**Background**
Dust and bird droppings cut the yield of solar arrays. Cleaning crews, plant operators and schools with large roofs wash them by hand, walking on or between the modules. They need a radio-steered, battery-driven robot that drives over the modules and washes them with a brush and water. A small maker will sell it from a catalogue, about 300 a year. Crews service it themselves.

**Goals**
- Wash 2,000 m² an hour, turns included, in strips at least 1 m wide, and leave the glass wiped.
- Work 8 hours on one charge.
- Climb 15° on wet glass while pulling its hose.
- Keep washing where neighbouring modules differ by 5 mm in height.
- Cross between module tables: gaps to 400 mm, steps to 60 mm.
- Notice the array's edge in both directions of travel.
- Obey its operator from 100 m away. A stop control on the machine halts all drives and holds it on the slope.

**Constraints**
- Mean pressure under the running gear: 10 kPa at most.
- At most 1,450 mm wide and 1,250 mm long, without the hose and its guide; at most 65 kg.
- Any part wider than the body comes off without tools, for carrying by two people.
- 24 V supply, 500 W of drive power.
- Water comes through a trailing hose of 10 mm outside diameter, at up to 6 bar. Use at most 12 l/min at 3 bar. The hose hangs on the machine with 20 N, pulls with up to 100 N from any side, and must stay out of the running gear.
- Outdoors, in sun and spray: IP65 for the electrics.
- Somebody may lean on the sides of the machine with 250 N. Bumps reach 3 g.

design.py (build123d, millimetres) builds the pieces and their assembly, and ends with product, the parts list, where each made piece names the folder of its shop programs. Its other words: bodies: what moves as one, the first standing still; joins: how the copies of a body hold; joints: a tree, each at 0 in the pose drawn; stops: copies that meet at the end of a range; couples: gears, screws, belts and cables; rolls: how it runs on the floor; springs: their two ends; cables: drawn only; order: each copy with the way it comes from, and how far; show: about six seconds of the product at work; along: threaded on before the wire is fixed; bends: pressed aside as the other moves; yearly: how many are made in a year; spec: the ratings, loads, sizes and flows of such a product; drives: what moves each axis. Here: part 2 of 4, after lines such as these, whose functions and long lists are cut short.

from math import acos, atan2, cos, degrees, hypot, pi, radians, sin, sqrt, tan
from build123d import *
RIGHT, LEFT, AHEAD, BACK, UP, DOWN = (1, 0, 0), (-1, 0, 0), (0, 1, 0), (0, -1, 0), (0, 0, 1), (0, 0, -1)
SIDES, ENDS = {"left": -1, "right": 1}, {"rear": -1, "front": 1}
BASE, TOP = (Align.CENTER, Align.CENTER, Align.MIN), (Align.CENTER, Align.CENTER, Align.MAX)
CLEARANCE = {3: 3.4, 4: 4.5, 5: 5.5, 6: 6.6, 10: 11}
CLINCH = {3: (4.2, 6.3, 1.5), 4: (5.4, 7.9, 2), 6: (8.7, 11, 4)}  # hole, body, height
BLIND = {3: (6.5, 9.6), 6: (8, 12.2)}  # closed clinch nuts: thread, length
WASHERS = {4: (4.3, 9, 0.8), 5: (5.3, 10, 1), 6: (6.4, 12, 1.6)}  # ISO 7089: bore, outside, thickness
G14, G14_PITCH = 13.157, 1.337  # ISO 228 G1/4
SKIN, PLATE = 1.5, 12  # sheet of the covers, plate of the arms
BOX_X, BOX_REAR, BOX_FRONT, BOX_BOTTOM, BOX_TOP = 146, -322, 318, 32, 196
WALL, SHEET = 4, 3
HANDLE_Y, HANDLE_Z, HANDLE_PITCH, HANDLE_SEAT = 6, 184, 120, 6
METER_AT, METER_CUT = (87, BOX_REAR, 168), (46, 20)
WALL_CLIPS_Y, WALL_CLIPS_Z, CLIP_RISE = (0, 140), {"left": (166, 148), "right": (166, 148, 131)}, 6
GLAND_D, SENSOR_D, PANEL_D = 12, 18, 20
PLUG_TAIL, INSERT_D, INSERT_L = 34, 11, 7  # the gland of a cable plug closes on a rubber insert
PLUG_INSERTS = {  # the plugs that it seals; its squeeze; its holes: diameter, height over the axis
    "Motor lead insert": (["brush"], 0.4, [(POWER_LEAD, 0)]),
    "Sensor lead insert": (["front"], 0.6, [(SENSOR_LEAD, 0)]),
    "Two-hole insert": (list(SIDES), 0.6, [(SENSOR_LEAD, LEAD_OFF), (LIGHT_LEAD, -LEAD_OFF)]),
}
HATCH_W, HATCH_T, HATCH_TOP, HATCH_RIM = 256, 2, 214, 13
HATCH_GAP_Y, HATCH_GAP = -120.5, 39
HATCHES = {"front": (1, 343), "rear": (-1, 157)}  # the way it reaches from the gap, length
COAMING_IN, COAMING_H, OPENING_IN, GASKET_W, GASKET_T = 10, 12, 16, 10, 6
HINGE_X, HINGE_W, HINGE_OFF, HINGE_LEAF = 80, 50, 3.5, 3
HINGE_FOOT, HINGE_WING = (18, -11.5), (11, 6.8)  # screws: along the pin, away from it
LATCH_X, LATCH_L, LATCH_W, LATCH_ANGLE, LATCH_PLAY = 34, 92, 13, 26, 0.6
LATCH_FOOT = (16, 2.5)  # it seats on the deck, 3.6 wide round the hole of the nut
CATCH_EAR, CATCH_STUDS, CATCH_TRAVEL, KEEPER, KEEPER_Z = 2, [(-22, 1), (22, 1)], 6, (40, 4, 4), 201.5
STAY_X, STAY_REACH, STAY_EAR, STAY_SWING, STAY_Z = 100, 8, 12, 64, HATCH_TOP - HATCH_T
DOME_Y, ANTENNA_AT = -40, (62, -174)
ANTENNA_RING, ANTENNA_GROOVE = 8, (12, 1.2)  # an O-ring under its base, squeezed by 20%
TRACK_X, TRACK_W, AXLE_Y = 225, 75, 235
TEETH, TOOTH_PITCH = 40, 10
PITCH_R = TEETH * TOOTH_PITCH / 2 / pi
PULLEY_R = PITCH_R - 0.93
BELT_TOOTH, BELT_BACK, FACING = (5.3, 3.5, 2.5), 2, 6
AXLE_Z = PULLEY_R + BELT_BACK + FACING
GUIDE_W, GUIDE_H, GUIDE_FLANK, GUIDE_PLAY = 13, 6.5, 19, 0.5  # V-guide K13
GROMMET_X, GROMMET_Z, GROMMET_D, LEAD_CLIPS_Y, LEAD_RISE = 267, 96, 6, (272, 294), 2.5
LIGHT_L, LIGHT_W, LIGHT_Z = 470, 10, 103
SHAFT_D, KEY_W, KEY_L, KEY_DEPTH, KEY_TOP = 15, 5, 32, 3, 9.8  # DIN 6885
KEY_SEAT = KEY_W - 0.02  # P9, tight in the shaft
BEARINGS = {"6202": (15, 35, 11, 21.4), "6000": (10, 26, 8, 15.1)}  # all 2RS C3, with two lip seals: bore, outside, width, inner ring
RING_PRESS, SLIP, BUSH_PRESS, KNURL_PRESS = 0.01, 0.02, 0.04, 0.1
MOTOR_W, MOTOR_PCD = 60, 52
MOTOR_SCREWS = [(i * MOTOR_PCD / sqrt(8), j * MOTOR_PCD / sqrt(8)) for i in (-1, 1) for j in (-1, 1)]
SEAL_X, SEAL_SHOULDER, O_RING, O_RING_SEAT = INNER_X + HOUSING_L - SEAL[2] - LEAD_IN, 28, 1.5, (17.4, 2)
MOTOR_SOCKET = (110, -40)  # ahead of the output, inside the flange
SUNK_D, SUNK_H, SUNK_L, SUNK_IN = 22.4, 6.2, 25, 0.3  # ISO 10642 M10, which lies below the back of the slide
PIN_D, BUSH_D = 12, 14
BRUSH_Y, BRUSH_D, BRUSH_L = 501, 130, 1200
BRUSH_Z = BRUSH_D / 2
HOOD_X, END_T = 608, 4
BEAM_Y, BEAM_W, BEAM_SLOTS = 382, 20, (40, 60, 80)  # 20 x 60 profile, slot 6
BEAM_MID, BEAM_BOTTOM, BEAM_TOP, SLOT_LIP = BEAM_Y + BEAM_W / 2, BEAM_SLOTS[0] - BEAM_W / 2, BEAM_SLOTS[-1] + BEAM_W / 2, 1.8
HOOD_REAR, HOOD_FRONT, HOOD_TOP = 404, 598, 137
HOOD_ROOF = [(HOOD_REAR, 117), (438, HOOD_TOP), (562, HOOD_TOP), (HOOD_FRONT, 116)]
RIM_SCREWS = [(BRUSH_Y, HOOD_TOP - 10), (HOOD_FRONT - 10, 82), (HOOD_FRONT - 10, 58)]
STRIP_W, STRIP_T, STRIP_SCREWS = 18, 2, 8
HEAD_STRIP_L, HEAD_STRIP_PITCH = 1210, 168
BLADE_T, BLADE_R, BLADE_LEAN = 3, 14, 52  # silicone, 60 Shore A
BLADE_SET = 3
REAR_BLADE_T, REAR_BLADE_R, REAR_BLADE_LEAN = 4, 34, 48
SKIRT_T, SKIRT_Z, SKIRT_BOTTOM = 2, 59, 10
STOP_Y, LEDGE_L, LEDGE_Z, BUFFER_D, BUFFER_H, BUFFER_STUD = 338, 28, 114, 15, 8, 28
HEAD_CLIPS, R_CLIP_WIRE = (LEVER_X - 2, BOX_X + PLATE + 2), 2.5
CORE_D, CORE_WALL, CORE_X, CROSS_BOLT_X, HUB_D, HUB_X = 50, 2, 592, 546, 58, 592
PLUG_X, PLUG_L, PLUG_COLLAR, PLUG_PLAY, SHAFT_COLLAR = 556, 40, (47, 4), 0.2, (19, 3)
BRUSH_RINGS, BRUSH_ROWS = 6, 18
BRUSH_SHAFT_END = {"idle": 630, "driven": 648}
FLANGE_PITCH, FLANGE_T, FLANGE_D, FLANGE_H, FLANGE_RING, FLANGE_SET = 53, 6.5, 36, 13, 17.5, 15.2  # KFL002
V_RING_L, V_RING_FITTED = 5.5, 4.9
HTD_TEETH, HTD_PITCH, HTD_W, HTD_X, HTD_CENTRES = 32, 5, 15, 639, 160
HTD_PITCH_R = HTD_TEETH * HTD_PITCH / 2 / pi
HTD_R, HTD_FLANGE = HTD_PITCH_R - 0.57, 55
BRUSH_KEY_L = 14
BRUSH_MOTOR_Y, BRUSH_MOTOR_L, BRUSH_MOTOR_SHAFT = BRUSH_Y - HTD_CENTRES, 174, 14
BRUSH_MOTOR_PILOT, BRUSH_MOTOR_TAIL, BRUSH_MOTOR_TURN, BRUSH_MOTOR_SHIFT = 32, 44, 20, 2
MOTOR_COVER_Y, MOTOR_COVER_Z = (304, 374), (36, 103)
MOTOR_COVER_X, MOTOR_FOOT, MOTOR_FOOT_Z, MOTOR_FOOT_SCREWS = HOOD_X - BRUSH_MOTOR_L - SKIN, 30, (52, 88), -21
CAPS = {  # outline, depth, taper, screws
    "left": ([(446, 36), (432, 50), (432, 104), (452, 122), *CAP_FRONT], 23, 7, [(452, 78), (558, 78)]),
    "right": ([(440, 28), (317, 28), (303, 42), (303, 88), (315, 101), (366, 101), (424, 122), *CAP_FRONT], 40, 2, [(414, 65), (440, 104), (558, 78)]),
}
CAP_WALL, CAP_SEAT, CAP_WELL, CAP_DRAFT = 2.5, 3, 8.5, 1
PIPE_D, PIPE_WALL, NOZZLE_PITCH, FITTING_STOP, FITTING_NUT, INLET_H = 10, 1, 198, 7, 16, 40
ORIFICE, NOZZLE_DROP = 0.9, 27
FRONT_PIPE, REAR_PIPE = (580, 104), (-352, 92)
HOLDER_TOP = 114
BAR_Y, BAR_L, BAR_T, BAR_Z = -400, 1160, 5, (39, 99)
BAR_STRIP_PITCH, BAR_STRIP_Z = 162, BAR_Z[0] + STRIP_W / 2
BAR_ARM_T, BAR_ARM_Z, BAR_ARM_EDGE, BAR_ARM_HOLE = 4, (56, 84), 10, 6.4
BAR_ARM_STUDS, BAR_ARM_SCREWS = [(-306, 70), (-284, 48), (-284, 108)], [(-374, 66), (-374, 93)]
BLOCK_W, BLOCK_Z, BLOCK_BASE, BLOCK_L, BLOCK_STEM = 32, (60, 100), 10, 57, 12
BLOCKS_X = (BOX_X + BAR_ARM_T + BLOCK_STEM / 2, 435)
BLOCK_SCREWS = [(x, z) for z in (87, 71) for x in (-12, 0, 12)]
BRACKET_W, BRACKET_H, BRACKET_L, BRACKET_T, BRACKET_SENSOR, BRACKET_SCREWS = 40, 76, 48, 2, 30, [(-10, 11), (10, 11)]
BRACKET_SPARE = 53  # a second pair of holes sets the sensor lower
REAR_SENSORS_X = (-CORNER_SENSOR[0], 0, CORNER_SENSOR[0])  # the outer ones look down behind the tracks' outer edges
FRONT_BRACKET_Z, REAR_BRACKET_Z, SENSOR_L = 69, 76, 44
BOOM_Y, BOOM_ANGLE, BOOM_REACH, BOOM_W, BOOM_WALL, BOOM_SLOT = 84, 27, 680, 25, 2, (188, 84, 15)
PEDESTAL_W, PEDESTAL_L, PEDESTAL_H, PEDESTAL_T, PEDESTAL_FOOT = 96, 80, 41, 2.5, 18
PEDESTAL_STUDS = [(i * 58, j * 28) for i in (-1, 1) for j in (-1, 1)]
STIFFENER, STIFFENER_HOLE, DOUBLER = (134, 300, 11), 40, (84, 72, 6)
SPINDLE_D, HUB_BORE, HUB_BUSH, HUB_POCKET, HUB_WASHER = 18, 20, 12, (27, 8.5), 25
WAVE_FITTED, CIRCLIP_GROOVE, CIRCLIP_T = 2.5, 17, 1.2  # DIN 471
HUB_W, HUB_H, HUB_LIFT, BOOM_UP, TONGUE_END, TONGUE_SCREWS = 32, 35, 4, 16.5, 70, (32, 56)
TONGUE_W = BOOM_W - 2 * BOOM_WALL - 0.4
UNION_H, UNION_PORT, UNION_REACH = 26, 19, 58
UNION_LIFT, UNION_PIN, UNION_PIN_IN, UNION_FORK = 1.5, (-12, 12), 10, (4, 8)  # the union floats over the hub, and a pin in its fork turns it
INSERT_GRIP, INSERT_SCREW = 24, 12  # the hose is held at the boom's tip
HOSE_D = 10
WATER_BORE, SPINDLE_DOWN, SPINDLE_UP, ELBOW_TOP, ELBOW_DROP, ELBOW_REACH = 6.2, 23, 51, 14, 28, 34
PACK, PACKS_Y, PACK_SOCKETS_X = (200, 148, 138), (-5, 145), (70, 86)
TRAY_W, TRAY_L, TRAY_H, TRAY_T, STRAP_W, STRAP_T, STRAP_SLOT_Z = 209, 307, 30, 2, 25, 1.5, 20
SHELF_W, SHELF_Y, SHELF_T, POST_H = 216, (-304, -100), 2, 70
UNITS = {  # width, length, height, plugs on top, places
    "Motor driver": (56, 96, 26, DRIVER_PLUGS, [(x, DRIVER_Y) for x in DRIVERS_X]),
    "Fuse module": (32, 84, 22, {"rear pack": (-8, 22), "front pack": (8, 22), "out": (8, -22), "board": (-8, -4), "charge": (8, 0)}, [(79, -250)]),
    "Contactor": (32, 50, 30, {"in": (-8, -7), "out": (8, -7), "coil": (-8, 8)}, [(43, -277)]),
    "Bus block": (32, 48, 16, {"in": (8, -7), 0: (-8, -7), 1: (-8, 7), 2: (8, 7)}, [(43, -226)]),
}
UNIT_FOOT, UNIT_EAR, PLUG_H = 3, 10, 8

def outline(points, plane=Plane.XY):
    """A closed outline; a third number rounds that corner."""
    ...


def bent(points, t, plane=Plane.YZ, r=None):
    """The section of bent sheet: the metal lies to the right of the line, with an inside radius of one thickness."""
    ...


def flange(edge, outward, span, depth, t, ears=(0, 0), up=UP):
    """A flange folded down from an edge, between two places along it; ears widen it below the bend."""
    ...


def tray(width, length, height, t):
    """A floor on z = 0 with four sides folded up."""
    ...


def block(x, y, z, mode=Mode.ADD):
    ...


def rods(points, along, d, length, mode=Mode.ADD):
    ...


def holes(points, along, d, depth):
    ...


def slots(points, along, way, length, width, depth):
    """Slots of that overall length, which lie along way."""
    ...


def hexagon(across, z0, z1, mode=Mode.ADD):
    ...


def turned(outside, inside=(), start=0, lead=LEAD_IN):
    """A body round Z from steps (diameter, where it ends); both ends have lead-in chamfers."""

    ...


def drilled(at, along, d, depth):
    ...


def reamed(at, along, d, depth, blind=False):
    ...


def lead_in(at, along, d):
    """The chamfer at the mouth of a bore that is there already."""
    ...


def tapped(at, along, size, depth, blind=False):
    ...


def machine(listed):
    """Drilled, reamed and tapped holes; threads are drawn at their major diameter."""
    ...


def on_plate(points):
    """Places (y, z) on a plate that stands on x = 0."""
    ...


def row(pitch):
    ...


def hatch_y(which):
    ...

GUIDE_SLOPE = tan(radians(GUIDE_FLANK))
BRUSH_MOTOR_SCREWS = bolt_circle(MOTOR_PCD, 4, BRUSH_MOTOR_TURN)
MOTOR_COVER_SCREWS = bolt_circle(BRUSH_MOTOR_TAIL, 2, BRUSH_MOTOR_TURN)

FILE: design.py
def make_end_plate(side):
    front = [*[(*p, 2 * SKIN) for p in HOOD_ROOF], (HOOD_FRONT, 40, 6), (572, 18, 6), (440, 18, 6)]
    rear = {"left": [(424, BEAM_BOTTOM, 6), (BEAM_Y, BEAM_BOTTOM, 2), (BEAM_Y, BEAM_TOP + SKIN, 2), (HOOD_REAR, BEAM_TOP + SKIN)],
            "right": [(424, 26, 6), (316, 26, 6), (301, 41, 6), (301, 89, 6), (314, MOTOR_COVER_Z[1], 6), (366, MOTOR_COVER_Z[1], 6)]}[side]
    with BuildPart() as plate:
        extrude(outline(front + rear, Plane.YZ), END_T, dir=RIGHT)
        holes([(0, BRUSH_Y, BRUSH_Z)], RIGHT, SHAFT_D + 2, END_T)
        holes([(0, BRUSH_Y + j * FLANGE_PITCH / 2, BRUSH_Z) for j in (-1, 1)], RIGHT, CLINCH[6][0], END_T)
        holes([(0, BEAM_MID, z) for z in BEAM_SLOTS], RIGHT, CLEARANCE[5], END_T)
        holes(on_plate(RIM_SCREWS), RIGHT, CLEARANCE[4], END_T)
        holes(on_plate(CAPS[side][3]), RIGHT, CLINCH[4][0], END_T)
        if side == "right":  # the motor shifts in its slots to tension the belt
            slots([(0, BRUSH_MOTOR_Y, BRUSH_Z)], RIGHT, AHEAD, BRUSH_MOTOR_PILOT + 0.4 + 2 * BRUSH_MOTOR_SHIFT, BRUSH_MOTOR_PILOT + 0.4, END_T)
            slots([(0, BRUSH_MOTOR_Y + y, BRUSH_Z + z) for y, z in BRUSH_MOTOR_SCREWS], RIGHT, AHEAD, CLEARANCE[5] + 2 * BRUSH_MOTOR_SHIFT, CLEARANCE[5], END_T)
    return plate.part


def make_left_end_plate():
    return make_end_plate("left")


def make_right_end_plate():
    return make_end_plate("right")


def make_cap(side):
    """A tapered cup over the end plate, with a well for each screw."""
    points, depth, taper, screws = CAPS[side]
    i = SIDES[side]

    def section(x, inset):
        with BuildSketch(Plane.YZ.offset(i * x)) as shape:
            add(outline(points))
            if inset:
                offset(amount=-inset, kind=Kind.INTERSECTION)
        return shape.sketch

    def form(inset, radius):
        with BuildPart() as solid:
            loft([section(0, inset), section(depth - inset, inset + taper * (1 - inset / depth))], ruled=True)
            fillet([e for e in solid.edges() if abs(e.center().X) > 1], radius)
        return solid.part

    skin, hollow = form(0, 2), form(CAP_WALL, 1)
    with BuildPart() as cap:
        add(skin)
        add(hollow, mode=Mode.SUBTRACT)
        for d, x0, x1, mode in ((CAP_WELL + 4, 0, depth - 1, Mode.ADD), (CAP_WELL, CAP_SEAT, depth, Mode.SUBTRACT)):
            with Locations(*[Plane((i * x0, y, z), z_dir=(i, 0, 0)) for y, z in screws]):
                Cone(d / 2, d / 2 + (x1 - x0) * tan(radians(CAP_DRAFT)), x1 - x0, align=BASE, mode=mode)
        for x, radius in ((depth - CAP_WALL, 1), (CAP_SEAT, 0.7)):
            fillet([e for e in cap.edges() if e.is_closed and abs(abs((e @ 0).X) - x) < 0.01], radius)
        holes(on_plate(screws), (i, 0, 0), CLEARANCE[4], CAP_SEAT)
    return cap.part


def make_end_cap():
    return make_cap("left")


def make_belt_cover():
    return make_cap("right")


def make_motor_cover():
    """The end wall lies at x = 0 against the motor; top and rear wall fold off it and reach to the end plate.
    Its foot on the beam holds the motor's tail against the pull of the belt."""
    (rear, front), (bottom, top), bend = MOTOR_COVER_Y, MOTOR_COVER_Z, 2 * SKIN
    length, ear = BRUSH_MOTOR_L + SKIN, SKIN - 0.3
    with BuildPart() as cover:
        block((0, SKIN), (rear + bend, front), (bottom, top - bend))
        flange((0, 0, top), UP, (-front, -rear - bend), length, SKIN, (0, ear), LEFT)
        flange((0, rear, 0), BACK, (-top + bend, -bottom), length, SKIN, (ear, 0), LEFT)
        block((0, SKIN), (front, BEAM_Y - bend), MOTOR_FOOT_Z)
        flange((SKIN, BEAM_Y, 0), AHEAD, [-z for z in MOTOR_FOOT_Z[::-1]], MOTOR_FOOT, SKIN, up=RIGHT)
        holes([(MOTOR_FOOT_SCREWS, BEAM_Y, z) for z in BEAM_SLOTS[1:]], BACK, CLEARANCE[5], SKIN)
        holes([(0, BRUSH_MOTOR_Y, BRUSH_Z)], RIGHT, 22, SKIN)
        slots([(0, BRUSH_MOTOR_Y + y, BRUSH_Z + z) for y, z in MOTOR_COVER_SCREWS], RIGHT, AHEAD, CLEARANCE[4] + 2 * BRUSH_MOTOR_SHIFT, CLEARANCE[4], SKIN)
    return cover.part


CORE_HOLES = [drilled((j * CORE_D / 2, 0, CROSS_BOLT_X), (-j, 0, 0), 5.2, CORE_WALL + 1) for j in (-1, 1)]
PLUG_D, PLUG_BORE = CORE_D - 2 * CORE_WALL - PLUG_PLAY, reamed((0, 0, PLUG_L), DOWN, SHAFT_D, PLUG_L)


def make_brush_core():
    """The sleeve's bolt crosses it beside the plug, so that neither plug nor shaft has to be clocked."""
    with BuildPart() as core:
        turned([(CORE_D, CORE_X)], [(CORE_D - 2 * CORE_WALL, CORE_X)], -CORE_X, lead=0)
        machine(CORE_HOLES)
    return core.part


def make_brush_plug():
    """It slips into the core up to its collar and is TIG welded there, with the bead below the tube's skin; both bores are then reamed in line."""
    with BuildPart() as plug:
        turned([(PLUG_D, PLUG_L - PLUG_COLLAR[1]), (PLUG_COLLAR[0], PLUG_L)], [(SHAFT_D, PLUG_L)])
    return plug.part


def make_brush_shaft(which):
    """Knurled, and pressed into the plug up to its collar."""
    with BuildPart() as shaft:
        turned([(SHAFT_D + KNURL_PRESS, PLUG_L), (SHAFT_COLLAR[0], PLUG_L + SHAFT_COLLAR[1]), (SHAFT_D - SLIP, BRUSH_SHAFT_END[which] - PLUG_X)])
        if which == "driven":
            slots([(SHAFT_D / 2, 0, HTD_X - PLUG_X)], LEFT, UP, BRUSH_KEY_L, KEY_SEAT, KEY_DEPTH)
    return shaft.part


def make_idle_brush_shaft():
    return make_brush_shaft("idle")


def make_driven_brush_shaft():
    return make_brush_shaft("driven")


def make_strip(length, pitch, t, low, high):
    """A strip along x with a row of holes at z = 0."""
    with BuildPart() as strip:
        block((-length / 2, length / 2), (0, t), (low, high))
        machine(strip_holes(pitch, t))
    return strip.part


def strip_holes(pitch, t):
    return [drilled((x, 0, 0), AHEAD, CLEARANCE[4], t) for x in row(pitch)]


def make_head_strip():
    return make_strip(HEAD_STRIP_L, HEAD_STRIP_PITCH, STRIP_T, -STRIP_W / 2, STRIP_W / 2)


def make_skirt():
    return make_strip(HEAD_STRIP_L, HEAD_STRIP_PITCH, SKIRT_T, SKIRT_BOTTOM - SKIRT_Z, STRIP_W / 2)


def make_blade(length, pitch, screws_z, t, r, lean):
    """A flat strip that is longer than its way to the glass, bent back as it sits. Its front face lies at y = 0; its slots make up for wear."""
    knee = screws_z - STRIP_W / 2 - 2 - (r + t) * tan(radians(lean / 2))
    profile = [(0, screws_z + STRIP_W / 2), (0, knee), (-knee * tan(radians(lean)), 0)]
    with BuildPart() as strip:
        extrude(bent(profile, t, r=r), length / 2, dir=RIGHT, both=True)
        slots([(x, 0, screws_z + BLADE_SET / 2) for x in row(pitch)], BACK, UP, CLEARANCE[4] + BLADE_SET, CLEARANCE[4], t)
    return strip.part


def make_head_blade():
    """Flat, it is 10 too long; sliding, it presses with 10 N/m."""
    return make_blade(HEAD_STRIP_L, HEAD_STRIP_PITCH, BEAM_SLOTS[0], BLADE_T, BLADE_R, BLADE_LEAN)


HOLDER_HOLES = [
    drilled((PLATE, *FRONT_PIPE), LEFT, PIPE_D + 0.2, PLATE),
    tapped((PLATE / 2, HOOD_FRONT - SKIN, SKIRT_Z), BACK, 4, 14),
    tapped((PLATE / 2, FRONT_PIPE[0], HOLDER_TOP), DOWN, 4, HOLDER_TOP - FRONT_PIPE[1] - 3),
]


def make_pipe_holder():
    """Carries the front pipe inside the hood"""
    wall, back = HOOD_FRONT - SKIN, FRONT_PIPE[0] - 11
    profile = [(wall, SKIRT_Z - 8, 2), (wall, HOLDER_TOP, 4), (back, HOLDER_TOP, 4), (back, 96, 4), (wall - 14, 82, 6), (wall - 14, SKIRT_Z - 8, 2)]
    with BuildPart() as holder:
        extrude(outline(profile, Plane.YZ), PLATE, dir=RIGHT)
        machine(HOLDER_HOLES)
    return holder.part


def make_pipe(centres):
    half = centres / 2 - FITTING_STOP
    with BuildPart() as pipe:
        turned([(PIPE_D, half)], [(PIPE_D - 2 * PIPE_WALL, half)], -half, lead=0)
    return pipe.part


def make_long_pipe():
    return make_pipe(NOZZLE_PITCH)


def make_short_pipe():
    return make_pipe(NOZZLE_PITCH / 2)


def make_sensor_bracket():
    with BuildPart() as bracket:
        extrude(bent([(0, 0), (0, BRACKET_H), (BRACKET_L, BRACKET_H)], BRACKET_T), BRACKET_W / 2, dir=RIGHT, both=True)
        holes([(x, 0, level) for x, z in BRACKET_SCREWS for level in (z, BRACKET_SPARE)], AHEAD, CLEARANCE[4], BRACKET_T)
        holes([(0, BRACKET_SENSOR, BRACKET_H)], DOWN, SENSOR_D + 0.3, BRACKET_T)
    return bracket.part


# Rear bar


def block_screws(x):
    """The blocks on the arms take six screws, the outer ones three."""
    return [(x + u, z) for u, z in BLOCK_SCREWS[: 6 if abs(x) == BLOCKS_X[0] else 3]]


def make_rear_bar():
    screws = [(x, BAR_STRIP_Z) for x in row(BAR_STRIP_PITCH)] + [(middle + x, REAR_BRACKET_Z + z) for middle in REAR_SENSORS_X for x, z in BRACKET_SCREWS]
    screws += [place for x in BLOCKS_X for i in (-1, 1) for place in block_screws(i * x)]
    with BuildPart() as bar:
        block((-BAR_L / 2, BAR_L / 2), (0, BAR_T), BAR_Z)
        fillet(bar.edges().filter_by(Axis.Y), 2)
        holes([(x, 0, z) for x, z in screws], AHEAD, CLEARANCE[4], BAR_T)
    return bar.part


def make_rear_strip():
    return make_strip(BAR_L, BAR_STRIP_PITCH, STRIP_T, -STRIP_W / 2, STRIP_W / 2)


def make_rear_blade():
    """Flat, it is 6 too long; sliding, it presses with 15 N/m, and with 14 where a track on a module's frame lifts its end by 3.6."""
    return make_blade(BAR_L, BAR_STRIP_PITCH, BAR_STRIP_Z, REAR_BLADE_T, REAR_BLADE_R, REAR_BLADE_LEAN)


def make_bar_arm():
    """Its foot lies under the cover, on three studs in round holes; its tail turns up behind the spray pipe."""
    (under, top), edge, (rear, (y, low), (_, high)), (tail, upper) = BAR_ARM_Z, BAR_ARM_EDGE, BAR_ARM_STUDS, BAR_ARM_SCREWS[1]
    profile = [(tail - edge, under, 3), (rear[0] - edge, under, 6), (y - edge, low - edge, 6), (y + edge, low - edge, 6), (y + edge, high + edge, 6), (y - edge, high + edge, 8),
               (y - 2 * edge, top, 6), (tail + edge, top, 3), (tail + edge, upper + edge - 2, 3), (tail - edge, upper + edge - 2, 3)]
    with BuildPart() as arm:
        extrude(outline(profile, Plane.YZ), BAR_ARM_T, dir=RIGHT)
        holes(on_plate(BAR_ARM_STUDS), RIGHT, BAR_ARM_HOLE, BAR_ARM_T)
        holes(on_plate(BAR_ARM_SCREWS), RIGHT, CLEARANCE[5], BAR_ARM_T)
    return arm.part


BLOCK_Y = BAR_Y + BAR_T
BLOCK_HOLES = [
    drilled((-BLOCK_STEM / 2, REAR_PIPE[0] - BLOCK_Y, REAR_PIPE[1]), RIGHT, PIPE_D + 0.2, BLOCK_STEM),
    *[tapped((x, 0, z), AHEAD, 4, BLOCK_BASE, blind=not x) for x, z in BLOCK_SCREWS],
    *[tapped((-BLOCK_STEM / 2, y - BLOCK_Y, z), RIGHT, 5, BLOCK_STEM) for y, z in BAR_ARM_SCREWS],
    tapped((0, BLOCK_L, REAR_PIPE[1]), BACK, 4, BLOCK_L + BLOCK_Y - REAR_PIPE[0] - 3),
]


def make_pipe_block():
    with BuildPart() as piece:
        block((-BLOCK_W / 2, BLOCK_W / 2), (0, BLOCK_BASE), BLOCK_Z)
        block((-BLOCK_STEM / 2, BLOCK_STEM / 2), (BLOCK_BASE, BLOCK_L), BLOCK_Z)
        machine(BLOCK_HOLES)
    return piece.part


# Boom


def make_pedestal():
    x, foot, t = PEDESTAL_W / 2, PEDESTAL_W / 2 + PEDESTAL_FOOT, PEDESTAL_T
    with BuildPart() as pedestal:
        extrude(bent([(-foot, t), (-x, t), (-x, PEDESTAL_H), (x, PEDESTAL_H), (x, t), (foot, t)], t, Plane.XZ), PEDESTAL_L / 2, dir=AHEAD, both=True)
        holes([(u, v, 0) for u, v in PEDESTAL_STUDS], UP, CLEARANCE[5], t)
        holes([(0, 0, PEDESTAL_H)], DOWN, SPINDLE_D + 0.3, t)
    return pedestal.part


def make_doubler():
    """Welded under the pedestal's top, it takes the spindle's moment"""
    with BuildPart() as plate:
        with BuildSketch():
            RectangleRounded(*DOUBLER[:2], 4)
            Circle((SPINDLE_D + 0.3) / 2, mode=Mode.SUBTRACT)
        extrude(amount=DOUBLER[2])
    return plate.part


def make_stiffener():
    """Welded under the front hatch, it closes a box that takes the boom's moment to hinges and catch"""
    with BuildPart() as pan:
        tray(*STIFFENER, SKIN)
        holes([(0, DOME_Y - hatch_y("front"), 0)], UP, STIFFENER_HOLE, SKIN)
    return pan.part


SPINDLE_SHANK, SPINDLE_SHOULDER = PEDESTAL_T + DOUBLER[2] + 3, HUB_LIFT + HUB_H + 0.3
POCKET_Z = HUB_H - HUB_POCKET[1]
WAVE_Z = POCKET_Z + 2  # on the bush's flange and a shim
CIRCLIP_Z = HUB_LIFT + WAVE_Z + WAVE_FITTED + 1


def make_spindle():
    """G1/4 at both ends; the collar stands on the pedestal at z = 0, the shank is welded to the doubler."""
    journal = [(SPINDLE_D - 0.03, CIRCLIP_Z - 0.1), (CIRCLIP_GROOVE, CIRCLIP_Z + CIRCLIP_T), (SPINDLE_D - 0.03, SPINDLE_SHOULDER)]
    steps = [(G14, -SPINDLE_SHANK), (SPINDLE_D, 0), (24, HUB_LIFT - 1), *journal, (G14, SPINDLE_UP)]
    with BuildPart() as spindle:
        turned(steps, [(WATER_BORE, SPINDLE_UP)], -SPINDLE_DOWN, lead=0.9)
    return spindle.part


HUB_HOLES = [
    *[tapped((x, 0, BOOM_UP - TONGUE_W / 2), UP, 5, TONGUE_W) for x in TONGUE_SCREWS],
    reamed((*UNION_PIN, HUB_H), DOWN, 2.98, UNION_PIN_IN + 1, blind=True),  # tight for the 3 mm dowel
    lead_in((0, 0, 0), UP, HUB_BORE),
    lead_in((0, 0, POCKET_Z), DOWN, HUB_BORE),
]
BOOM_SCREWS = [*[(x, 5) for x in TONGUE_SCREWS], (BOOM_REACH - INSERT_SCREW, 4)]
BOOM_HOLES = [drilled((x, 0, -BOOM_W / 2), UP, CLEARANCE[size], BOOM_WALL) for x, size in BOOM_SCREWS]


def make_boom_hub():
    with BuildPart() as hub:
        Box(HUB_W, HUB_W, HUB_H, align=BASE)
        block((HUB_W / 2, TONGUE_END), (-TONGUE_W / 2, TONGUE_W / 2), (BOOM_UP - TONGUE_W / 2, BOOM_UP + TONGUE_W / 2))
        chamfer(hub.faces().sort_by(Axis.X)[-1].edges(), 1)
        holes([(0, 0, 0)], UP, HUB_BORE, HUB_H)
        holes([(0, 0, HUB_H)], DOWN, *HUB_POCKET)
        machine(HUB_HOLES)
    return hub.part


def make_boom_tube():
    middle, length, width = BOOM_SLOT
    with BuildPart() as tube:
        with BuildSketch(Plane.YZ.offset(HUB_W / 2)):
            RectangleRounded(BOOM_W, BOOM_W, 1)
            Rectangle(BOOM_W - 2 * BOOM_WALL, BOOM_W - 2 * BOOM_WALL, mode=Mode.SUBTRACT)
        extrude(amount=BOOM_REACH - HUB_W / 2)
        slots([(middle, 0, BOOM_W / 2)], DOWN, RIGHT, length, width, BOOM_WALL)
        machine(BOOM_HOLES)
    return tube.part


# Standard parts

HEADS = {
    "ISO4762": {3: (5.5, 3, 2.5), 4: (7, 4, 3), 5: (8.5, 5, 4), 6: (10, 6, 5)},
    "ISO7380": {3: (5.7, 1.65, 2), 4: (7.6, 2.2, 2.5), 5: (9.5, 2.75, 3), 6: (10.5, 3.3, 4)},
}


def make_screw(standard, size, length):
    with BuildPart() as screw:
        tip = 0.12 * size
        revolve(outline([(0, -length), (size / 2 - tip, -length), (size / 2, tip - length), (size / 2, 0), (0, 0)], Plane.XZ), Axis.Z)
        if standard == "ISO4017":
            hexagon(2 * size - 2, 0, size / 2 + 1)
        elif standard == "ISO4026":
            hexagon(size / 2, -2, 0, Mode.SUBTRACT)
        else:
            d, h, key = HEADS[standard][size]
            crown = [(d / 2, 0.9 * h), (0.45 * d, h)] if standard == "ISO4762" else [(d / 2, 0.15 * h), (0.45 * d, 0.4 * h), (0.2 * d + 0.15, h)]
            revolve(outline([(0, 0), (d / 2, 0), *crown, (0, h)], Plane.XZ), Axis.Z)
            hexagon(key, 0.45 * h, h, Mode.SUBTRACT)
    return screw.part


def make_countersunk_screw():
    with BuildPart() as screw:
        revolve(outline([(0, -SUNK_L), (4, -SUNK_L), (5, 1 - SUNK_L), (5, -SUNK_H), (SUNK_D / 2, 0), (0, 0)], Plane.XZ), Axis.Z)
        hexagon(6, -4.4, 0, Mode.SUBTRACT)
    return screw.part


def make_nut(size, across, height, collar=0):
    with BuildPart() as nut:
        hexagon(across, 0, height)
        if collar:
            rods([(0, 0, height)], UP, 0.87 * across, collar)
        holes([(0, 0, 0)], UP, size, height + collar)
    return nut.part


def make_ring(outside, inside, start=0):
    with BuildPart() as ring:
        turned(outside, [(inside, outside[-1][1])] if inside else (), start, lead=0)
    return ring.part


def make_clinch_nut(size):
    hole, body, height = CLINCH[size]
    return make_ring([(hole, 0), (body, height)], size, -0.9)


def make_blind_nut(size):
    (hole, body, height), (thread, length) = CLINCH[size], BLIND[size]
    with BuildPart() as nut:
        turned([(hole, 0), (body, height), (size + 2, length)], start=-0.9, lead=0)
        holes([(0, 0, thread)], DOWN, size, length)
    return nut.part


def make_outer_ring(name):
    _, outside, width, inner = BEARINGS[name]
    return make_ring([(outside, width)], inner + 0.2)


def make_inner_ring(name):
    bore, _, width, inner = BEARINGS[name]
    return make_ring([(inner, width)], bore)


def make_clip(groove, outside, t, gap):
    with BuildPart() as clip:
        turned([(outside, t)], [(groove, t)], lead=0)
        block((0, outside), (-gap / 2, gap / 2), (0, t), Mode.SUBTRACT)
    return clip.part


def make_r_clip():
    """Its straight leg lies along x through the pin; the bow grips the pin, and the eye is pulled by hand."""
    grip, eye, rise = (PIN_D + R_CLIP_WIRE) / 2 - 0.02, 6, 35
    with BuildLine() as way:
        bow = CenterArc((0, 0), grip, 140, -100)
        neck = JernArc(bow @ 1, bow % 1, R_CLIP_WIRE, 50 + rise)
        run = PolarLine(neck @ 1, (eye * (1 + cos(radians(rise))) - (neck @ 1).Y) / sin(radians(rise)), rise)
        loop = JernArc(run @ 1, run % 1, eye, -180 - rise)
        leg = Line(loop @ 1, (-11, 0))
        JernArc(bow @ 0, -(bow % 0), R_CLIP_WIRE, -50 - rise)
    with BuildPart() as clip:
        with BuildSketch(Plane(origin=leg @ 1, z_dir=RIGHT)):
            Circle(R_CLIP_WIRE / 2)
        sweep(path=way.wire())
    return clip.part


def make_thumb_screw():
    """Its high head is turned by hand."""
    with BuildPart() as screw:
        turned([(5, 0), (10, 2), (16, 12)], start=-16)
    return screw.part


def make_o_ring(bore):
    with BuildPart() as ring:
        Torus((bore + O_RING) / 2, O_RING / 2)
    return ring.part


def make_dowel(d):
    with BuildPart() as dowel:
        turned([(d, 16)], lead=d / 10)
    return dowel.part


def make_washer(size):
    bore, outside, t = WASHERS[size]
    return make_ring([(outside, t)], bore)


def make_stud(size, length):
    with BuildPart() as stud:
        tip = 0.1 * size
        revolve(outline([(0, 0), (size / 2, 0), (size / 2, length - tip), (size / 2 - tip, length), (0, length)], Plane.XZ), Axis.Z)
    return stud.part


def make_bush(bore, length, collar=0):
    """It reaches down from z = 0."""
    steps = [(bore + 2 + BUSH_PRESS, 0)] + [(collar, 1)] * bool(collar)
    with BuildPart() as bush:
        turned(steps, [(bore + 0.04, steps[-1][1])], steps[-1][1] - length, lead=0.3)
    return bush.part


def make_lead_grommet():
    """The sheet lies below z = 0."""
    return make_ring([(GROMMET_D + 2, -SKIN), (GROMMET_D, 0), (GROMMET_D + 2, 1.2)], 3.2, -SKIN - 1.2)


def make_v_ring():
    body, lip, bore = SHAFT_D / 2 + 3, SHAFT_D / 2 + 1.2, SHAFT_D / 2 - 0.5
    with BuildPart() as ring:
        revolve(outline([(bore, 0), (body - 1, 0), (body, 1), (body, 3), (lip + 0.8, 3), (body, V_RING_L - 1.2), (body, V_RING_L), (body - 0.8, V_RING_L), (lip - 0.6, 3), (bore, 3)], Plane.XZ), Axis.Z)
    return ring.part


def make_stop_buffer():
    with BuildPart() as buffer:
        Cylinder(BUFFER_D / 2, BUFFER_H - 1.5, align=TOP)
        fillet(buffer.edges().sort_by(Axis.Z)[-1], 1)
    return buffer.part


def make_buffer_stud():
    with BuildPart() as stud:
        turned([(6, -BUFFER_H), (BUFFER_D, 1.5 - BUFFER_H)], start=-BUFFER_H - BUFFER_STUD, lead=0)
        hexagon(3, -BUFFER_H - BUFFER_STUD, 3 - BUFFER_H - BUFFER_STUD, Mode.SUBTRACT)
    return stud.part


def make_breather():
    with BuildPart() as breather:
        turned([(GLAND_D, 0), (15, 7)], start=-10, lead=0)
        hexagon(17, 0, 3)
    return breather.part


def make_key(length):
    """It lies along z, its underside at x = 0."""
    with BuildPart() as key:
        with BuildSketch(Plane.YZ):
            SlotOverall(length - 0.1, KEY_W, rotation=90)
        extrude(amount=KEY_W)
    return key.part


def make_t_nut(size):
    """Slot 6; z = 0 bears under the lips."""
    with BuildPart() as nut:
        extrude(outline([(-2.9, 1), (2.9, 1), (2.9, 0), (5, 0), (5, -1.4), (2.7, -3.8), (-2.7, -3.8), (-5, -1.4), (-5, 0), (-2.9, 0)], Plane.YZ), 6, dir=RIGHT, both=True)
        holes([(0, 0, 1)], DOWN, size, 5)
    return nut.part


def make_gland():
    with BuildPart() as gland:
        turned([(GLAND_D, 5.5), (16.7, 17), (14, 22)], start=-8, lead=0)
        hexagon(15, 0, 3.5)
        holes([(0, 0, -8)], UP, 6.5, 30)
    return gland.part


def make_post():
    with BuildPart() as post:
        hexagon(7, 0, POST_H)
        holes([(0, 0, 0), (0, 0, POST_H - 10)], UP, 4, 10)
    return post.part

# Bought units


def make_track_gearmotor():
    """The flange lies at z = 0; motor, brake and Hall sensors reach along +x."""
    half, elbow = MOTOR_W / 2, -78
    with BuildPart() as case:
        turned([(MOTOR_W, 0), (34.9, 2.8)], start=elbow + half, lead=0)
        block((-half, half), (-half, half), (elbow - half, elbow + half))
        with BuildSketch(Plane.YZ.offset(half)):
            with Locations((0, elbow)):
                RectangleRounded(MOTOR_W - 2, MOTOR_W - 2, 10)
        extrude(amount=66)
        rods([(96, 0, elbow)], RIGHT, 56, 28)
        rods([(124, 0, elbow)], RIGHT, 50, 11)
        rods([(MOTOR_SOCKET[0], 0, elbow)], UP, 16, MOTOR_SOCKET[1] - elbow)
        holes([(0, 0, 2.8)], DOWN, 25.1, 41)
        holes([(x, y, 0) for x, y in MOTOR_SCREWS], DOWN, 5, 12)
    return case.part


def make_track_gearmotor_output():
    with BuildPart() as output:
        turned([(25, 0)], [(SHAFT_D, 0)], -38)
        block((0, KEY_TOP), (-KEY_W / 2, KEY_W / 2), (-38, 0), Mode.SUBTRACT)
    return output.part


def make_brush_gearmotor():
    with BuildPart() as case:
        turned([(57, -62), (MOTOR_W, 0), (BRUSH_MOTOR_PILOT, 3)], start=-BRUSH_MOTOR_L, lead=0)
        rods([(0, 0, -BRUSH_MOTOR_L)], DOWN, 16, 14)
        holes([(0, 0, 3)], DOWN, 17.1, 33)
        holes([(x, y, 0) for x, y in BRUSH_MOTOR_SCREWS], DOWN, 5, 12)
        holes([(x, y, -BRUSH_MOTOR_L) for x, y in MOTOR_COVER_SCREWS], UP, 4, 10)
    return case.part


def make_brush_gearmotor_output():
    key_x = HTD_X - HOOD_X
    with BuildPart() as output:
        turned([(17, 4), (BRUSH_MOTOR_SHAFT, key_x + 9)], start=-29.9)
        block((0, BRUSH_MOTOR_SHAFT / 2 + 2), (-KEY_W / 2, KEY_W / 2), (key_x - BRUSH_KEY_L / 2, key_x + BRUSH_KEY_L / 2))
    return output.part


def belt_teeth(centres, radius, pitch, tooth):
    """The toothed side of a belt on two equal pulleys at x = +-centres / 2; tooth: its corners as (radius, along the belt)."""
    corners = []
    for k in range(round((centres + pi * radius) / pitch)):
        for r, along in tooth:
            run = (k + 0.5) * pitch + along
            angle = max(run - centres, 0) / radius
            corners.append((min(run, centres) - centres / 2 + r * sin(angle), r * cos(angle)))
    return outline(corners + [(-x, -y) for x, y in corners])


def belt_band(centres, inside, outside):
    with BuildSketch() as band:
        SlotCenterToCenter(centres, 2 * outside)
        SlotCenterToCenter(centres, 2 * inside, mode=Mode.SUBTRACT)
    return band.sketch


def make_track_belt():
    root, tip, height = BELT_TOOTH
    tooth = [(PULLEY_R + 0.04, -root / 2), (PULLEY_R - height, -tip / 2), (PULLEY_R - height, tip / 2), (PULLEY_R + 0.04, root / 2)]
    flank = [(PULLEY_R - GUIDE_H, GUIDE_W / 2 - GUIDE_H * GUIDE_SLOPE), (PULLEY_R + 1, GUIDE_W / 2 + GUIDE_SLOPE)]
    with BuildPart() as guide:
        section = outline(flank + [(r, -z) for r, z in flank[::-1]], Plane((AXLE_Y, 0, TRACK_W / 2), x_dir=AHEAD, z_dir=RIGHT))
        extrude(section, 2 * AXLE_Y, dir=LEFT)
        revolve(section, Axis((AXLE_Y, 0, 0), DOWN), 180)
        add(guide.part.rotate(Axis.Z, 180))
    with BuildPart() as belt:
        with BuildSketch():
            SlotCenterToCenter(2 * AXLE_Y, 2 * (PULLEY_R + BELT_BACK))
            add(belt_teeth(2 * AXLE_Y, PITCH_R, TOOTH_PITCH, tooth), mode=Mode.SUBTRACT)
        extrude(amount=TRACK_W)
        add(guide.part, clean=False)
    return belt.part


def make_track_facing():
    with BuildPart() as facing:
        extrude(belt_band(2 * AXLE_Y, PULLEY_R + BELT_BACK, AXLE_Z), TRACK_W)
    return facing.part


def make_brush_belt():
    tooth = [(HTD_R + 0.04, -1.35), (HTD_R - 1.7, -0.8), (HTD_R - 1.7, 0.8), (HTD_R + 0.04, 1.35)]
    with BuildPart() as belt:
        with BuildSketch():
            SlotCenterToCenter(HTD_CENTRES, 2 * HTD_R + 3)
            add(belt_teeth(HTD_CENTRES, HTD_PITCH_R, HTD_PITCH, tooth), mode=Mode.SUBTRACT)
        extrude(amount=HTD_W)
    return belt.part


def make_htd_pulley(bore, flanged=False):
    half = HTD_W / 2 + 0.7
    rim = [(HTD_FLANGE, -half), (2 * HTD_R, half), (HTD_FLANGE, half + 1.2)] if flanged else [(2 * HTD_R, half)]
    with BuildPart() as pulley:
        turned(rim, [(bore, rim[-1][1])], -rim[-1][1], lead=0)
        with BuildSketch():
            with PolarLocations(HTD_R - 0.55, HTD_TEETH, 180 / HTD_TEETH):
                Circle(1.6)
        extrude(amount=half, both=True, mode=Mode.SUBTRACT)
        block((0, bore / 2 + 2.3), (-KEY_W / 2, KEY_W / 2), (-HTD_W, HTD_W), Mode.SUBTRACT)
        holes([(0, 0, 0)], AHEAD, 4, HTD_R + 1)
    return pulley.part


def make_flange_bearing():
    with BuildPart() as housing:
        with BuildSketch():
            SlotCenterToCenter(FLANGE_PITCH, 14)
            Circle(FLANGE_D / 2)
            make_hull()
        extrude(amount=FLANGE_T)
        rods([(0, 0, 0)], UP, FLANGE_D, FLANGE_H)
        holes([(0, 0, 0)], UP, 24.2, FLANGE_H)
        holes([(j * FLANGE_PITCH / 2, 0, 0) for j in (-1, 1)], UP, 7, FLANGE_T)
    return housing.part


def make_flange_bearing_ring():
    with BuildPart() as ring:
        turned([(24, FLANGE_RING)], [(SHAFT_D, FLANGE_RING)], 1, lead=0)
        holes([(0, 0, FLANGE_SET)], RIGHT, 4, 12)
    return ring.part


def make_brush_sleeve():
    ring, tip = BRUSH_L / BRUSH_RINGS, sqrt(BRUSH_Z**2 - 3**2)
    with BuildPart() as sleeve:
        turned([(HUB_D, BRUSH_L / 2)], [(CORE_D + 0.3, BRUSH_L / 2)], -BRUSH_L / 2, lead=0)
        wedge = outline([(HUB_D / 2 - 1, -1.5), (tip, -3), (tip, 3), (HUB_D / 2 - 1, 1.5)])
        rows = [Pos(0, 0, k * ring - BRUSH_L / 2) * Rot(0, 0, (2 * n + k % 2) * 180 / BRUSH_ROWS) for k in range(BRUSH_RINGS) for n in range(BRUSH_ROWS)]
        extrude([place * wedge.face() for place in rows], ring, dir=UP)
        with Locations(*[Plane((0, 0, j * HUB_X), z_dir=(0, 0, j)) for j in (-1, 1)]):
            Cone(HUB_D / 2 + 1, BRUSH_Z - 10, BRUSH_L / 2 - HUB_X, align=BASE, mode=Mode.SUBTRACT)
        with Locations(*[Plane((i * (HUB_D / 2 - 1), 0, CROSS_BOLT_X), z_dir=(i, 0, 0)) for i in (-1, 1)]):
            Cylinder(9, BRUSH_D, align=BASE, mode=Mode.SUBTRACT)
        holes([(HUB_D, 0, CROSS_BOLT_X)], LEFT, 5.3, 2 * HUB_D)
    return sleeve.part


def make_fitting(ends, nozzle):
    """A compression fitting on a pipe along x, with a fan nozzle below or a hose inlet above."""
    with BuildPart() as fitting:
        Box(16, 14, 14)
        for i in ends:
            rods([(i * 8, 0, 0)], (i, 0, 0), 14, 3)
            with BuildSketch(Plane.YZ.offset(i * 11)):
                RegularPolygon(FITTING_NUT / 2, 6, major_radius=False, rotation=30)
            extrude(amount=11, dir=(i, 0, 0))
        if nozzle:
            rods([(0, 0, 0)], DOWN, 12, 20)
            hexagon(9, -NOZZLE_DROP, -20)
            holes([(0, 0, 0)], DOWN, 4, NOZZLE_DROP - 2)
            holes([(0, 0, 0)], DOWN, ORIFICE, NOZZLE_DROP)
        else:
            rods([(0, 0, 0)], UP, 12, INLET_H)
            hexagon(13, INLET_H - 12, INLET_H - 4)
            holes([(0, 0, 0)], UP, WATER_BORE, INLET_H)
        for i in ends:
            holes([(-i * 4, 0, 0)], (i, 0, 0), 7, 26)
            for start, d, length in ((FITTING_STOP, PIPE_D + 0.2, 8), (FITTING_STOP + 8, PIPE_D - 0.09, 4), (FITTING_STOP + 12, PIPE_D + 0.2, 3)):  # the ferrule lies in the middle
                holes([(i * start, 0, 0)], (i, 0, 0), d, length)
    return fitting.part


def make_hose_tee():
    with BuildPart() as tee:
        rods([(0, -20, 0)], AHEAD, 14, 40)
        rods([(0, 0, 0)], DOWN, 13, 18)
        holes([(0, -20, 0)], AHEAD, WATER_BORE, 40)
        holes([(0, 0, 0)], DOWN, WATER_BORE, 18)
    return tee.part


def make_hose_elbow():
    with BuildPart() as elbow:
        block((-9, 9), (-9, 9), (-ELBOW_DROP - 8, -ELBOW_TOP))
        rods([(0, 0, -ELBOW_DROP)], AHEAD, 15, ELBOW_REACH)
        holes([(0, 0, -ELBOW_TOP)], DOWN, G14, 12)
        holes([(0, 0, -ELBOW_TOP)], DOWN, WATER_BORE, ELBOW_DROP - ELBOW_TOP + 3)
        holes([(0, 0, -ELBOW_DROP)], AHEAD, WATER_BORE - 1, ELBOW_REACH)
    return elbow.part


def make_rotary_union():
    """It rides on its stem alone. The fork under one corner leaves the hub's pin 0.5 a side, and the boom's tilt takes 0.1 of that."""
    half, (width, depth) = HUB_W / 2 - 1, UNION_FORK
    with BuildPart() as body:
        block((-half, half), (-half, half), (UNION_LIFT, UNION_H))
        chamfer(body.edges().filter_by(Axis.Z), 1)
        rods([(0, 0, UNION_PORT)], RIGHT, 11, UNION_REACH)
        rods([(19, 0, UNION_PORT)], RIGHT, 13.6, 11)
        rods([(35, 0, UNION_PORT)], RIGHT, 13, UNION_REACH - 35)
        holes([(0, 0, 0)], UP, 19.1, UNION_H)
        holes([(0, 0, UNION_PORT)], RIGHT, WATER_BORE - 1, UNION_REACH)
        slots([Vector(*UNION_PIN) * 1.2], UP, (*UNION_PIN, 0), 3 * width, width, depth)
    return body.part


def make_rotary_union_stem():
    """It passes the body and is screwed onto the spindle by its head; a waist with cross holes feeds it at any angle."""
    with BuildPart() as stem:
        turned([(22, UNION_LIFT - 0.1), (19, UNION_PORT - 3), (13, UNION_PORT + 3), (19, UNION_H + 0.2)], start=SPINDLE_SHOULDER - HUB_LIFT - HUB_H, lead=0)
        hexagon(22, UNION_H + 0.2, UNION_H + 5)
        for d, depth in ((G14 + 0.3, 2.5), (G14, 13.5), (WATER_BORE, UNION_PORT + 3)):
            holes([(0, 0, 0)], UP, d, depth)
        holes([(-10, 0, UNION_PORT)], RIGHT, WATER_BORE - 1, 20)
    return stem.part


def make_hose_grommet():
    """It lines the slot of the boom, whose top lies at z = 0."""
    _, length, width = BOOM_SLOT
    with BuildPart() as grommet:
        for grow, z, t in ((4, 0, 1.5), (0, -BOOM_WALL, BOOM_WALL), (3, -BOOM_WALL - 1.2, 1.2)):
            with BuildSketch(Plane.XY.offset(z)):
                SlotOverall(length + grow, width + grow)
                SlotOverall(length - 3, width - 3, mode=Mode.SUBTRACT)
            extrude(amount=t)
    return grommet.part


def make_tube_insert():
    """It grips the hose, and its screw passes the pull to the boom, so that none reaches the union."""
    inside = BOOM_W - 2 * BOOM_WALL + BUSH_PRESS
    with BuildPart() as insert:
        Box(BOOM_W, BOOM_W, 2, align=BASE)
        Box(inside, inside, INSERT_GRIP, align=TOP)
        fillet(insert.edges().filter_by(Axis.Z), 1)
        holes([(0, 0, 2)], DOWN, HOSE_D, INSERT_GRIP + 2)
        holes([(0, 0, -INSERT_SCREW)], RIGHT, 4, BOOM_W / 2)
    return insert.part


def make_hinge_foot():
    """The pin lies along x; the lid is at +y."""
    with BuildPart() as foot:
        block((-HINGE_W / 2, HINGE_W / 2), (HINGE_FOOT[1] - 4, -HINGE_OFF - 0.2), (-HINGE_OFF, HINGE_LEAF - HINGE_OFF))
        for i in (-1, 1):
            block((i * 15, i * HINGE_W / 2), (-4, 0), (-HINGE_OFF, HINGE_LEAF - HINGE_OFF))
            rods([(i * 15, 0, 0)], (i, 0, 0), 6.4, HINGE_W / 2 - 15)
        rods([(-15, 0, 0)], RIGHT, 3, 30)
        holes([(j * HINGE_FOOT[0], HINGE_FOOT[1], 0) for j in (-1, 1)], DOWN, CLEARANCE[3], HINGE_OFF)
    return foot.part


def make_hinge_wing():
    with BuildPart() as wing:
        rods([(-14.9, 0, 0)], RIGHT, 6.4, 29.8)
        block((-14.9, 14.9), (HINGE_OFF - HINGE_LEAF, HINGE_OFF), (0, 4))
        block((-HINGE_W / 2, HINGE_W / 2), (HINGE_OFF - HINGE_LEAF, HINGE_OFF), (3.5, 11))
        holes([(-15, 0, 0)], RIGHT, 3.05, 30)
        holes([(j * HINGE_WING[0], HINGE_OFF, HINGE_WING[1]) for j in (-1, 1)], BACK, CLEARANCE[3], HINGE_LEAF)
    return wing.part


BOLT_TOP = KEEPER_Z - 0.1 - HATCH_TOP


def make_catch_case():
    """It hangs under the finger tab: the hatch's top lies at z = 0, its edge at y = 0."""
    with BuildPart() as case:
        block((-10, 10), (-4, 9), (BOLT_TOP - 4.8, -HATCH_T))
        block((-27, 27), (-4, 6), (-HATCH_T - CATCH_EAR, -HATCH_T))
        block((-7.1, 7.1), (-4, 9), (BOLT_TOP - 3.5, BOLT_TOP + 0.1), Mode.SUBTRACT)
        block((-3.1, 3.1), (-2, 1 + CATCH_TRAVEL), (BOLT_TOP, BOLT_TOP + 3.1), Mode.SUBTRACT)
        holes([(x, y, -HATCH_T) for x, y in CATCH_STUDS], DOWN, CLEARANCE[4], CATCH_EAR)
    return case.part


def make_catch_bolt():
    """The ramp under its tip lets the hatch slam shut; its knob is pulled to open."""
    tip, bottom = 0.5 - COAMING_IN, BOLT_TOP - 3.4
    with BuildPart() as bolt:
        extrude(outline([(tip, BOLT_TOP), (tip, BOLT_TOP - 0.4), (tip + 4.6, bottom), (9.5, bottom), (9.5, BOLT_TOP)], Plane.YZ), 7, dir=RIGHT, both=True)
        block((-3, 3), (-2, 1), (BOLT_TOP, BOLT_TOP + 3))
        block((-15, 15), (9.5, 12.5), (bottom, bottom + 9))
    return bolt.part


def make_stay_eye():
    """The ball end of a wire rope swivels in its socket."""
    with BuildPart() as eye:
        with BuildSketch():
            with Locations((STAY_REACH / 2, 0)):
                SlotCenterToCenter(STAY_REACH, 7.6)
            Circle(2.15, mode=Mode.SUBTRACT)
        extrude(amount=1)
        rods([(STAY_REACH, 0, 0)], UP, 4.5, 5)
    return eye.part


LATCH_H = HATCH_TOP + LATCH_PLAY - BOX_TOP


def make_latch_post():
    """A key in its head draws its foot onto the deck."""
    top = LATCH_H + 6
    with BuildPart() as post:
        turned([(6, 0), LATCH_FOOT, (8, LATCH_H), (6, LATCH_H + 4.1), (11, top)], start=-9, lead=0)
        hexagon(3, top - 3, top, Mode.SUBTRACT)
    return post.part


def make_latch_bar():
    with BuildPart() as bar:
        with BuildSketch():
            RectangleRounded(LATCH_W, LATCH_L, 3)
            Circle(3.03, mode=Mode.SUBTRACT)
        extrude(amount=4)
    return bar.part


def make_handle():
    """It stands on z = 0, along x."""
    x, rise = HANDLE_PITCH / 2, 33
    bow = [(-x - 8, 0), (-x - 8, 10, 6), (-x + 12, rise, 14), (x - 12, rise, 14), (x + 8, 10, 6), (x + 8, 0), (x - 7, 0), (x - 7, 10, 4), (x - 18, rise - 10, 8), (-x + 18, rise - 10, 8), (-x + 7, 10, 4), (-x + 7, 0)]
    with BuildPart() as handle:
        extrude(outline(bow, Plane.XZ), 7, dir=AHEAD, both=True)
        fillet([e for e in handle.edges() if abs(e.center().Y) > 6.9 and e.center().Z > 1], 3)
        holes([(j * x, 0, 0) for j in (-1, 1)], UP, CLEARANCE[6], rise)
        holes([(j * x, 0, HANDLE_SEAT) for j in (-1, 1)], UP, 10.5, rise)
    return handle.part


def make_light_bar():
    with BuildPart() as bar:
        with BuildSketch():
            SlotOverall(LIGHT_L - 0.4, LIGHT_W - 0.4)
        extrude(amount=SKIN + 1)
        Box(LIGHT_L + 8, LIGHT_W + 6, 4, align=TOP)
    return bar.part


def make_alarm():
    with BuildPart() as dome:
        revolve(outline([(0, -10), (PANEL_D / 2, -10), (PANEL_D / 2, 0), (25, 0), (25, 11), (23.5, 11), (23.5, 12), (24.5, 12), (24.5, 38, 22), (0, 38)], Plane.XZ), Axis.Z)
    return dome.part


def make_antenna():
    with BuildPart() as antenna:
        Box(28, 16, 10, align=BASE)
        fillet(antenna.edges().filter_by(Axis.Z), 3)
        holes([(0, 0, 0)], UP, *ANTENNA_GROOVE)
        rods([(0, 0, 0)], UP, ANTENNA_RING, ANTENNA_GROOVE[1])
        rods([(0, 0, 0)], DOWN, 6, 9)
    return antenna.part


def make_button():
    return make_ring([(16, -14), (PANEL_D, 0), (24, 2), (17, 3)], 0, -28)


def make_meter():
    with BuildPart() as meter:
        Box(METER_CUT[0] + 8, METER_CUT[1] + 4, 2, align=BASE)
        Box(METER_CUT[0] - 0.3, METER_CUT[1] - 0.3, 16, align=TOP)
        for i in (-1, 1):
            block((i * (METER_CUT[0] / 2 - 1), i * (METER_CUT[0] / 2 + 0.4)), (-4, 4), (-SHEET - 2, -SHEET))
        block((-22, 12), (-7, 7), (1.5, 2), Mode.SUBTRACT)
        rods([(19, j * 5, 2) for j in (-1, 1)], UP, 5, 1)
    return meter.part


def make_socket():
    return make_ring([(16, -12), (PANEL_D, 0), (26, 3), (18, 13)], 0, -18)


def make_plug():
    with BuildPart() as plug:
        turned([(25, 16), (20, 27), (14, PLUG_TAIL)], start=4)
        holes([(0, 0, 4)], UP, 18, 9)
        holes([(0, 0, PLUG_TAIL)], DOWN, INSERT_D, INSERT_L)
    return plug.part


def make_plug_insert(name):
    """One hole for each lead, of its size; it is drawn free, and the gland squeezes it by about 15%."""
    _, squeeze, leads = PLUG_INSERTS[name]
    with BuildPart() as insert:
        Cylinder(INSERT_D / 2 + squeeze, INSERT_L, align=TOP)
        for d, up in leads:
            holes([(up, 0, 0)], DOWN, d, INSERT_L)
    return insert.part


def make_socket_cap():
    with BuildPart() as cap:
        turned([(23, 16)], start=4)
        holes([(0, 0, 4)], UP, 18, 9)
    return cap.part


def make_edge_sensor():
    return make_ring([(SENSOR_D, SENSOR_L), (8, SENSOR_L + 4)], 0)


def make_receiver():
    with BuildPart() as receiver:
        Box(46, 28, 12, align=BASE)
        fillet(receiver.edges().filter_by(Axis.Z), 3)
    return receiver.part


def make_unit(name):
    """A module on two ears, with its keyed plugs on top."""
    width, length, height, plugs, _ = UNITS[name]
    with BuildPart() as unit:
        Box(width, length, UNIT_FOOT, align=BASE)
        Box(width, length - 2 * UNIT_EAR, height, align=BASE)
        with Locations(*[(x, y, height) for x, y in plugs.values()]):
            Box(13, 10, PLUG_H, align=BASE)
        if name == "Motor driver":
            with Locations(*[(x, 0, height) for x in range(-24, 25, 6)]):
                Box(2, 34, 6, align=BASE)
        holes([(0, j * (length - UNIT_EAR) / 2, 0) for j in (-1, 1)], UP, CLEARANCE[3], UNIT_FOOT)
    return unit.part


def make_battery_pack():
    with BuildPart() as pack:
        Box(*PACK, align=BASE)
        fillet(pack.edges().filter_by(Axis.Z), 6)
        block((PACK_SOCKETS_X[0] - 8, PACK_SOCKETS_X[1] + 8), (-50, -26), (PACK[2], PACK[2] + 12))
        bow = [(-56, 0), (-56, 24, 8), (56, 24, 8), (56, 0), (48, 0), (48, 18, 3), (-48, 18, 3), (-48, 0)]
        extrude(outline(bow, Plane.XZ.shift_origin((0, 0, PACK[2])).offset(5)), 7, dir=AHEAD, both=True)
    return pack.part


def make_strap():
    """It lies over a pack, passes the tray's slots and doubles back; its ends close on top."""
    x, top, out = PACK[0] / 2 + STRAP_T, TRAY_T + PACK[2] + STRAP_T, TRAY_W / 2 + 0.1
    low = STRAP_SLOT_Z + 2 - STRAP_T
    side = [(20, top), (20, top + STRAP_T), (x + STRAP_T, top + STRAP_T), (out + STRAP_T, TRAY_H), (out + STRAP_T, low), (x - STRAP_T, low), (x - STRAP_T, top - STRAP_T)]
    loop = [(x, low + STRAP_T), (out, low + STRAP_T), (out, TRAY_H), (x, top)]
    with BuildPart() as strap:
        extrude(outline(side + [(-u, z) for u, z in side[::-1]], Plane.XZ), STRAP_W / 2, dir=AHEAD, both=True)
        for i in (-1, 1):
            extrude(outline([(i * u, z) for u, z in loop], Plane.XZ), STRAP_W, dir=AHEAD, both=True, mode=Mode.SUBTRACT)
    return strap.part


def make_hose_clip(bore=8.4, rise=CLIP_RISE, foot=14):
    with BuildPart() as clip:
        block((-foot / 2, foot / 2), (-foot / 2 - 1, foot / 2 + 1), (0, rise - bore / 2 + 0.2))
        rods([(0, -4, rise)], AHEAD, 2 * rise - 0.4, 8)
        holes([(0, -foot, rise)], AHEAD, bore, 2 * foot)
    return clip.part


# Places, bodies and the order of assembly

PLACES, BODIES, JOINS = {}, {"frame": []}, []


def at(point, z=UP, x=None):
    return Plane(origin=point, z_dir=z, x_dir=x).location


def sideways(i, x, y, z):
    """On the left (-1) or right (1) side, with the piece's z pointing outward and its x ahead."""
    return at((i * x, y, z), (i, 0, 0), AHEAD)


def flat_side(i, x, t, y=0, z=0):
    """A plate of thickness t whose inner face lies at x on that side."""
    return Pos(x if i > 0 else -x - t, y, z)


def copies(piece, body, *places):
    known = PLACES.setdefault(piece, [])
    names = [f"{piece}-{len(known) + k + 1}" for k in range(len(places))]
    known += places
    BODIES.setdefault(body, []).extend(names)
    return names


def way_out(point, first, level=125):
    """A first move, then over the motors to the nearer opening, and up."""
    start = Vector(point) + first
    which = "front" if start.Y > HATCH_GAP_Y else "rear"
    room = HATCH_W / 2 - OPENING_IN - 30, HATCHES[which][1] / 2 - OPENING_IN - 30
    across = [max(-r, min(r, u)) - u for r, u in zip(room, (start.X, start.Y - hatch_y(which)))]
    return [list(first), [0, 0, level - start.Z], [*across, 0], [0, 0, HATCH_TOP + 20 - level]]


class Bench:
    """The steps in which one group goes together."""

    def __init__(self, body):
        self.body, self.steps = body, []

    def put(self, names, way=None, travel=30, **how):
        self.steps.append({"put": names, **({"from": list(way), "travel": travel} if way else {}), **how})
        return names

    def fit(self, piece, places, way=None, travel=30, join=None, body=None, **how):
        """Copies of a piece, each joined to the copy that join names."""
        names = copies(piece, body or self.body, *(places if isinstance(places, list) else [places]))
        JOINS.extend([name, *join] for name in names if join)
        self.put(names, way, travel, **how)
        return names if isinstance(places, list) else names[0]

    def screw(self, piece, points, way, travel=None, **how):
        """Screws and nuts, which come from the way that they face."""
        length = float(piece.rpartition("x")[2]) if "screw" in piece or "bolt" in piece else 10
        return self.fit(piece, [at(p, way) for p in points], way, travel or length + 2, **how)

    def inside(self, piece, points, way, travel=None):
        """Nuts that are fitted from inside the box, through an opening of the deck."""
        for point in points:
            self.screw(piece, [point], way, travel)
            step = self.steps[-1]
            step["path"] = way_out(point, Vector(step.pop("from")) * step.pop("travel"))

    def washered(self, piece, size, points, way, travel=None):
        """Screws and nuts on washers."""
        self.screw(f"Washer M{size}", points, way, travel or 4)
        self.screw(piece, [Vector(p) + Vector(way) * WASHERS[size][2] for p in points], way, travel)

    def clinch(self, size, points, way, host):
        return self.screw(f"Clinch nut M{size}", points, way, 4, join=(host, "press"))

    def blind(self, size, points, way, host):
        return self.screw(f"Blind nut M{size}", points, way, 4, join=(host, "press"))

    def studs(self, piece, points, way, host):
        """Flush studs that point this way, pressed in from behind."""
        return self.fit(piece, [at(p, way) for p in points], tuple(-Vector(way)), float(piece.rpartition("x")[2]) + 2, (host, "press"))

    def bearing(self, name, place, way, travel, shaft, housing):
        """shaft and housing: (body, the copy that the ring is pressed to); a ring that stands still slides into its place."""
        rings = []
        for ring, (body, seat) in ((f"Inner ring {name}", shaft), (f"Outer ring {name}", housing)):
            rings += copies(ring, body, place)
            JOINS.extend([[rings[-1], seat, "press"]] if seat else [])
        self.put(rings, way, travel)

    def take(self, name, group, way=None, travel=30, **how):
        self.steps.append({"group": name, "steps": group.steps})
        self.put([f"@{name}"], way, travel, **how)
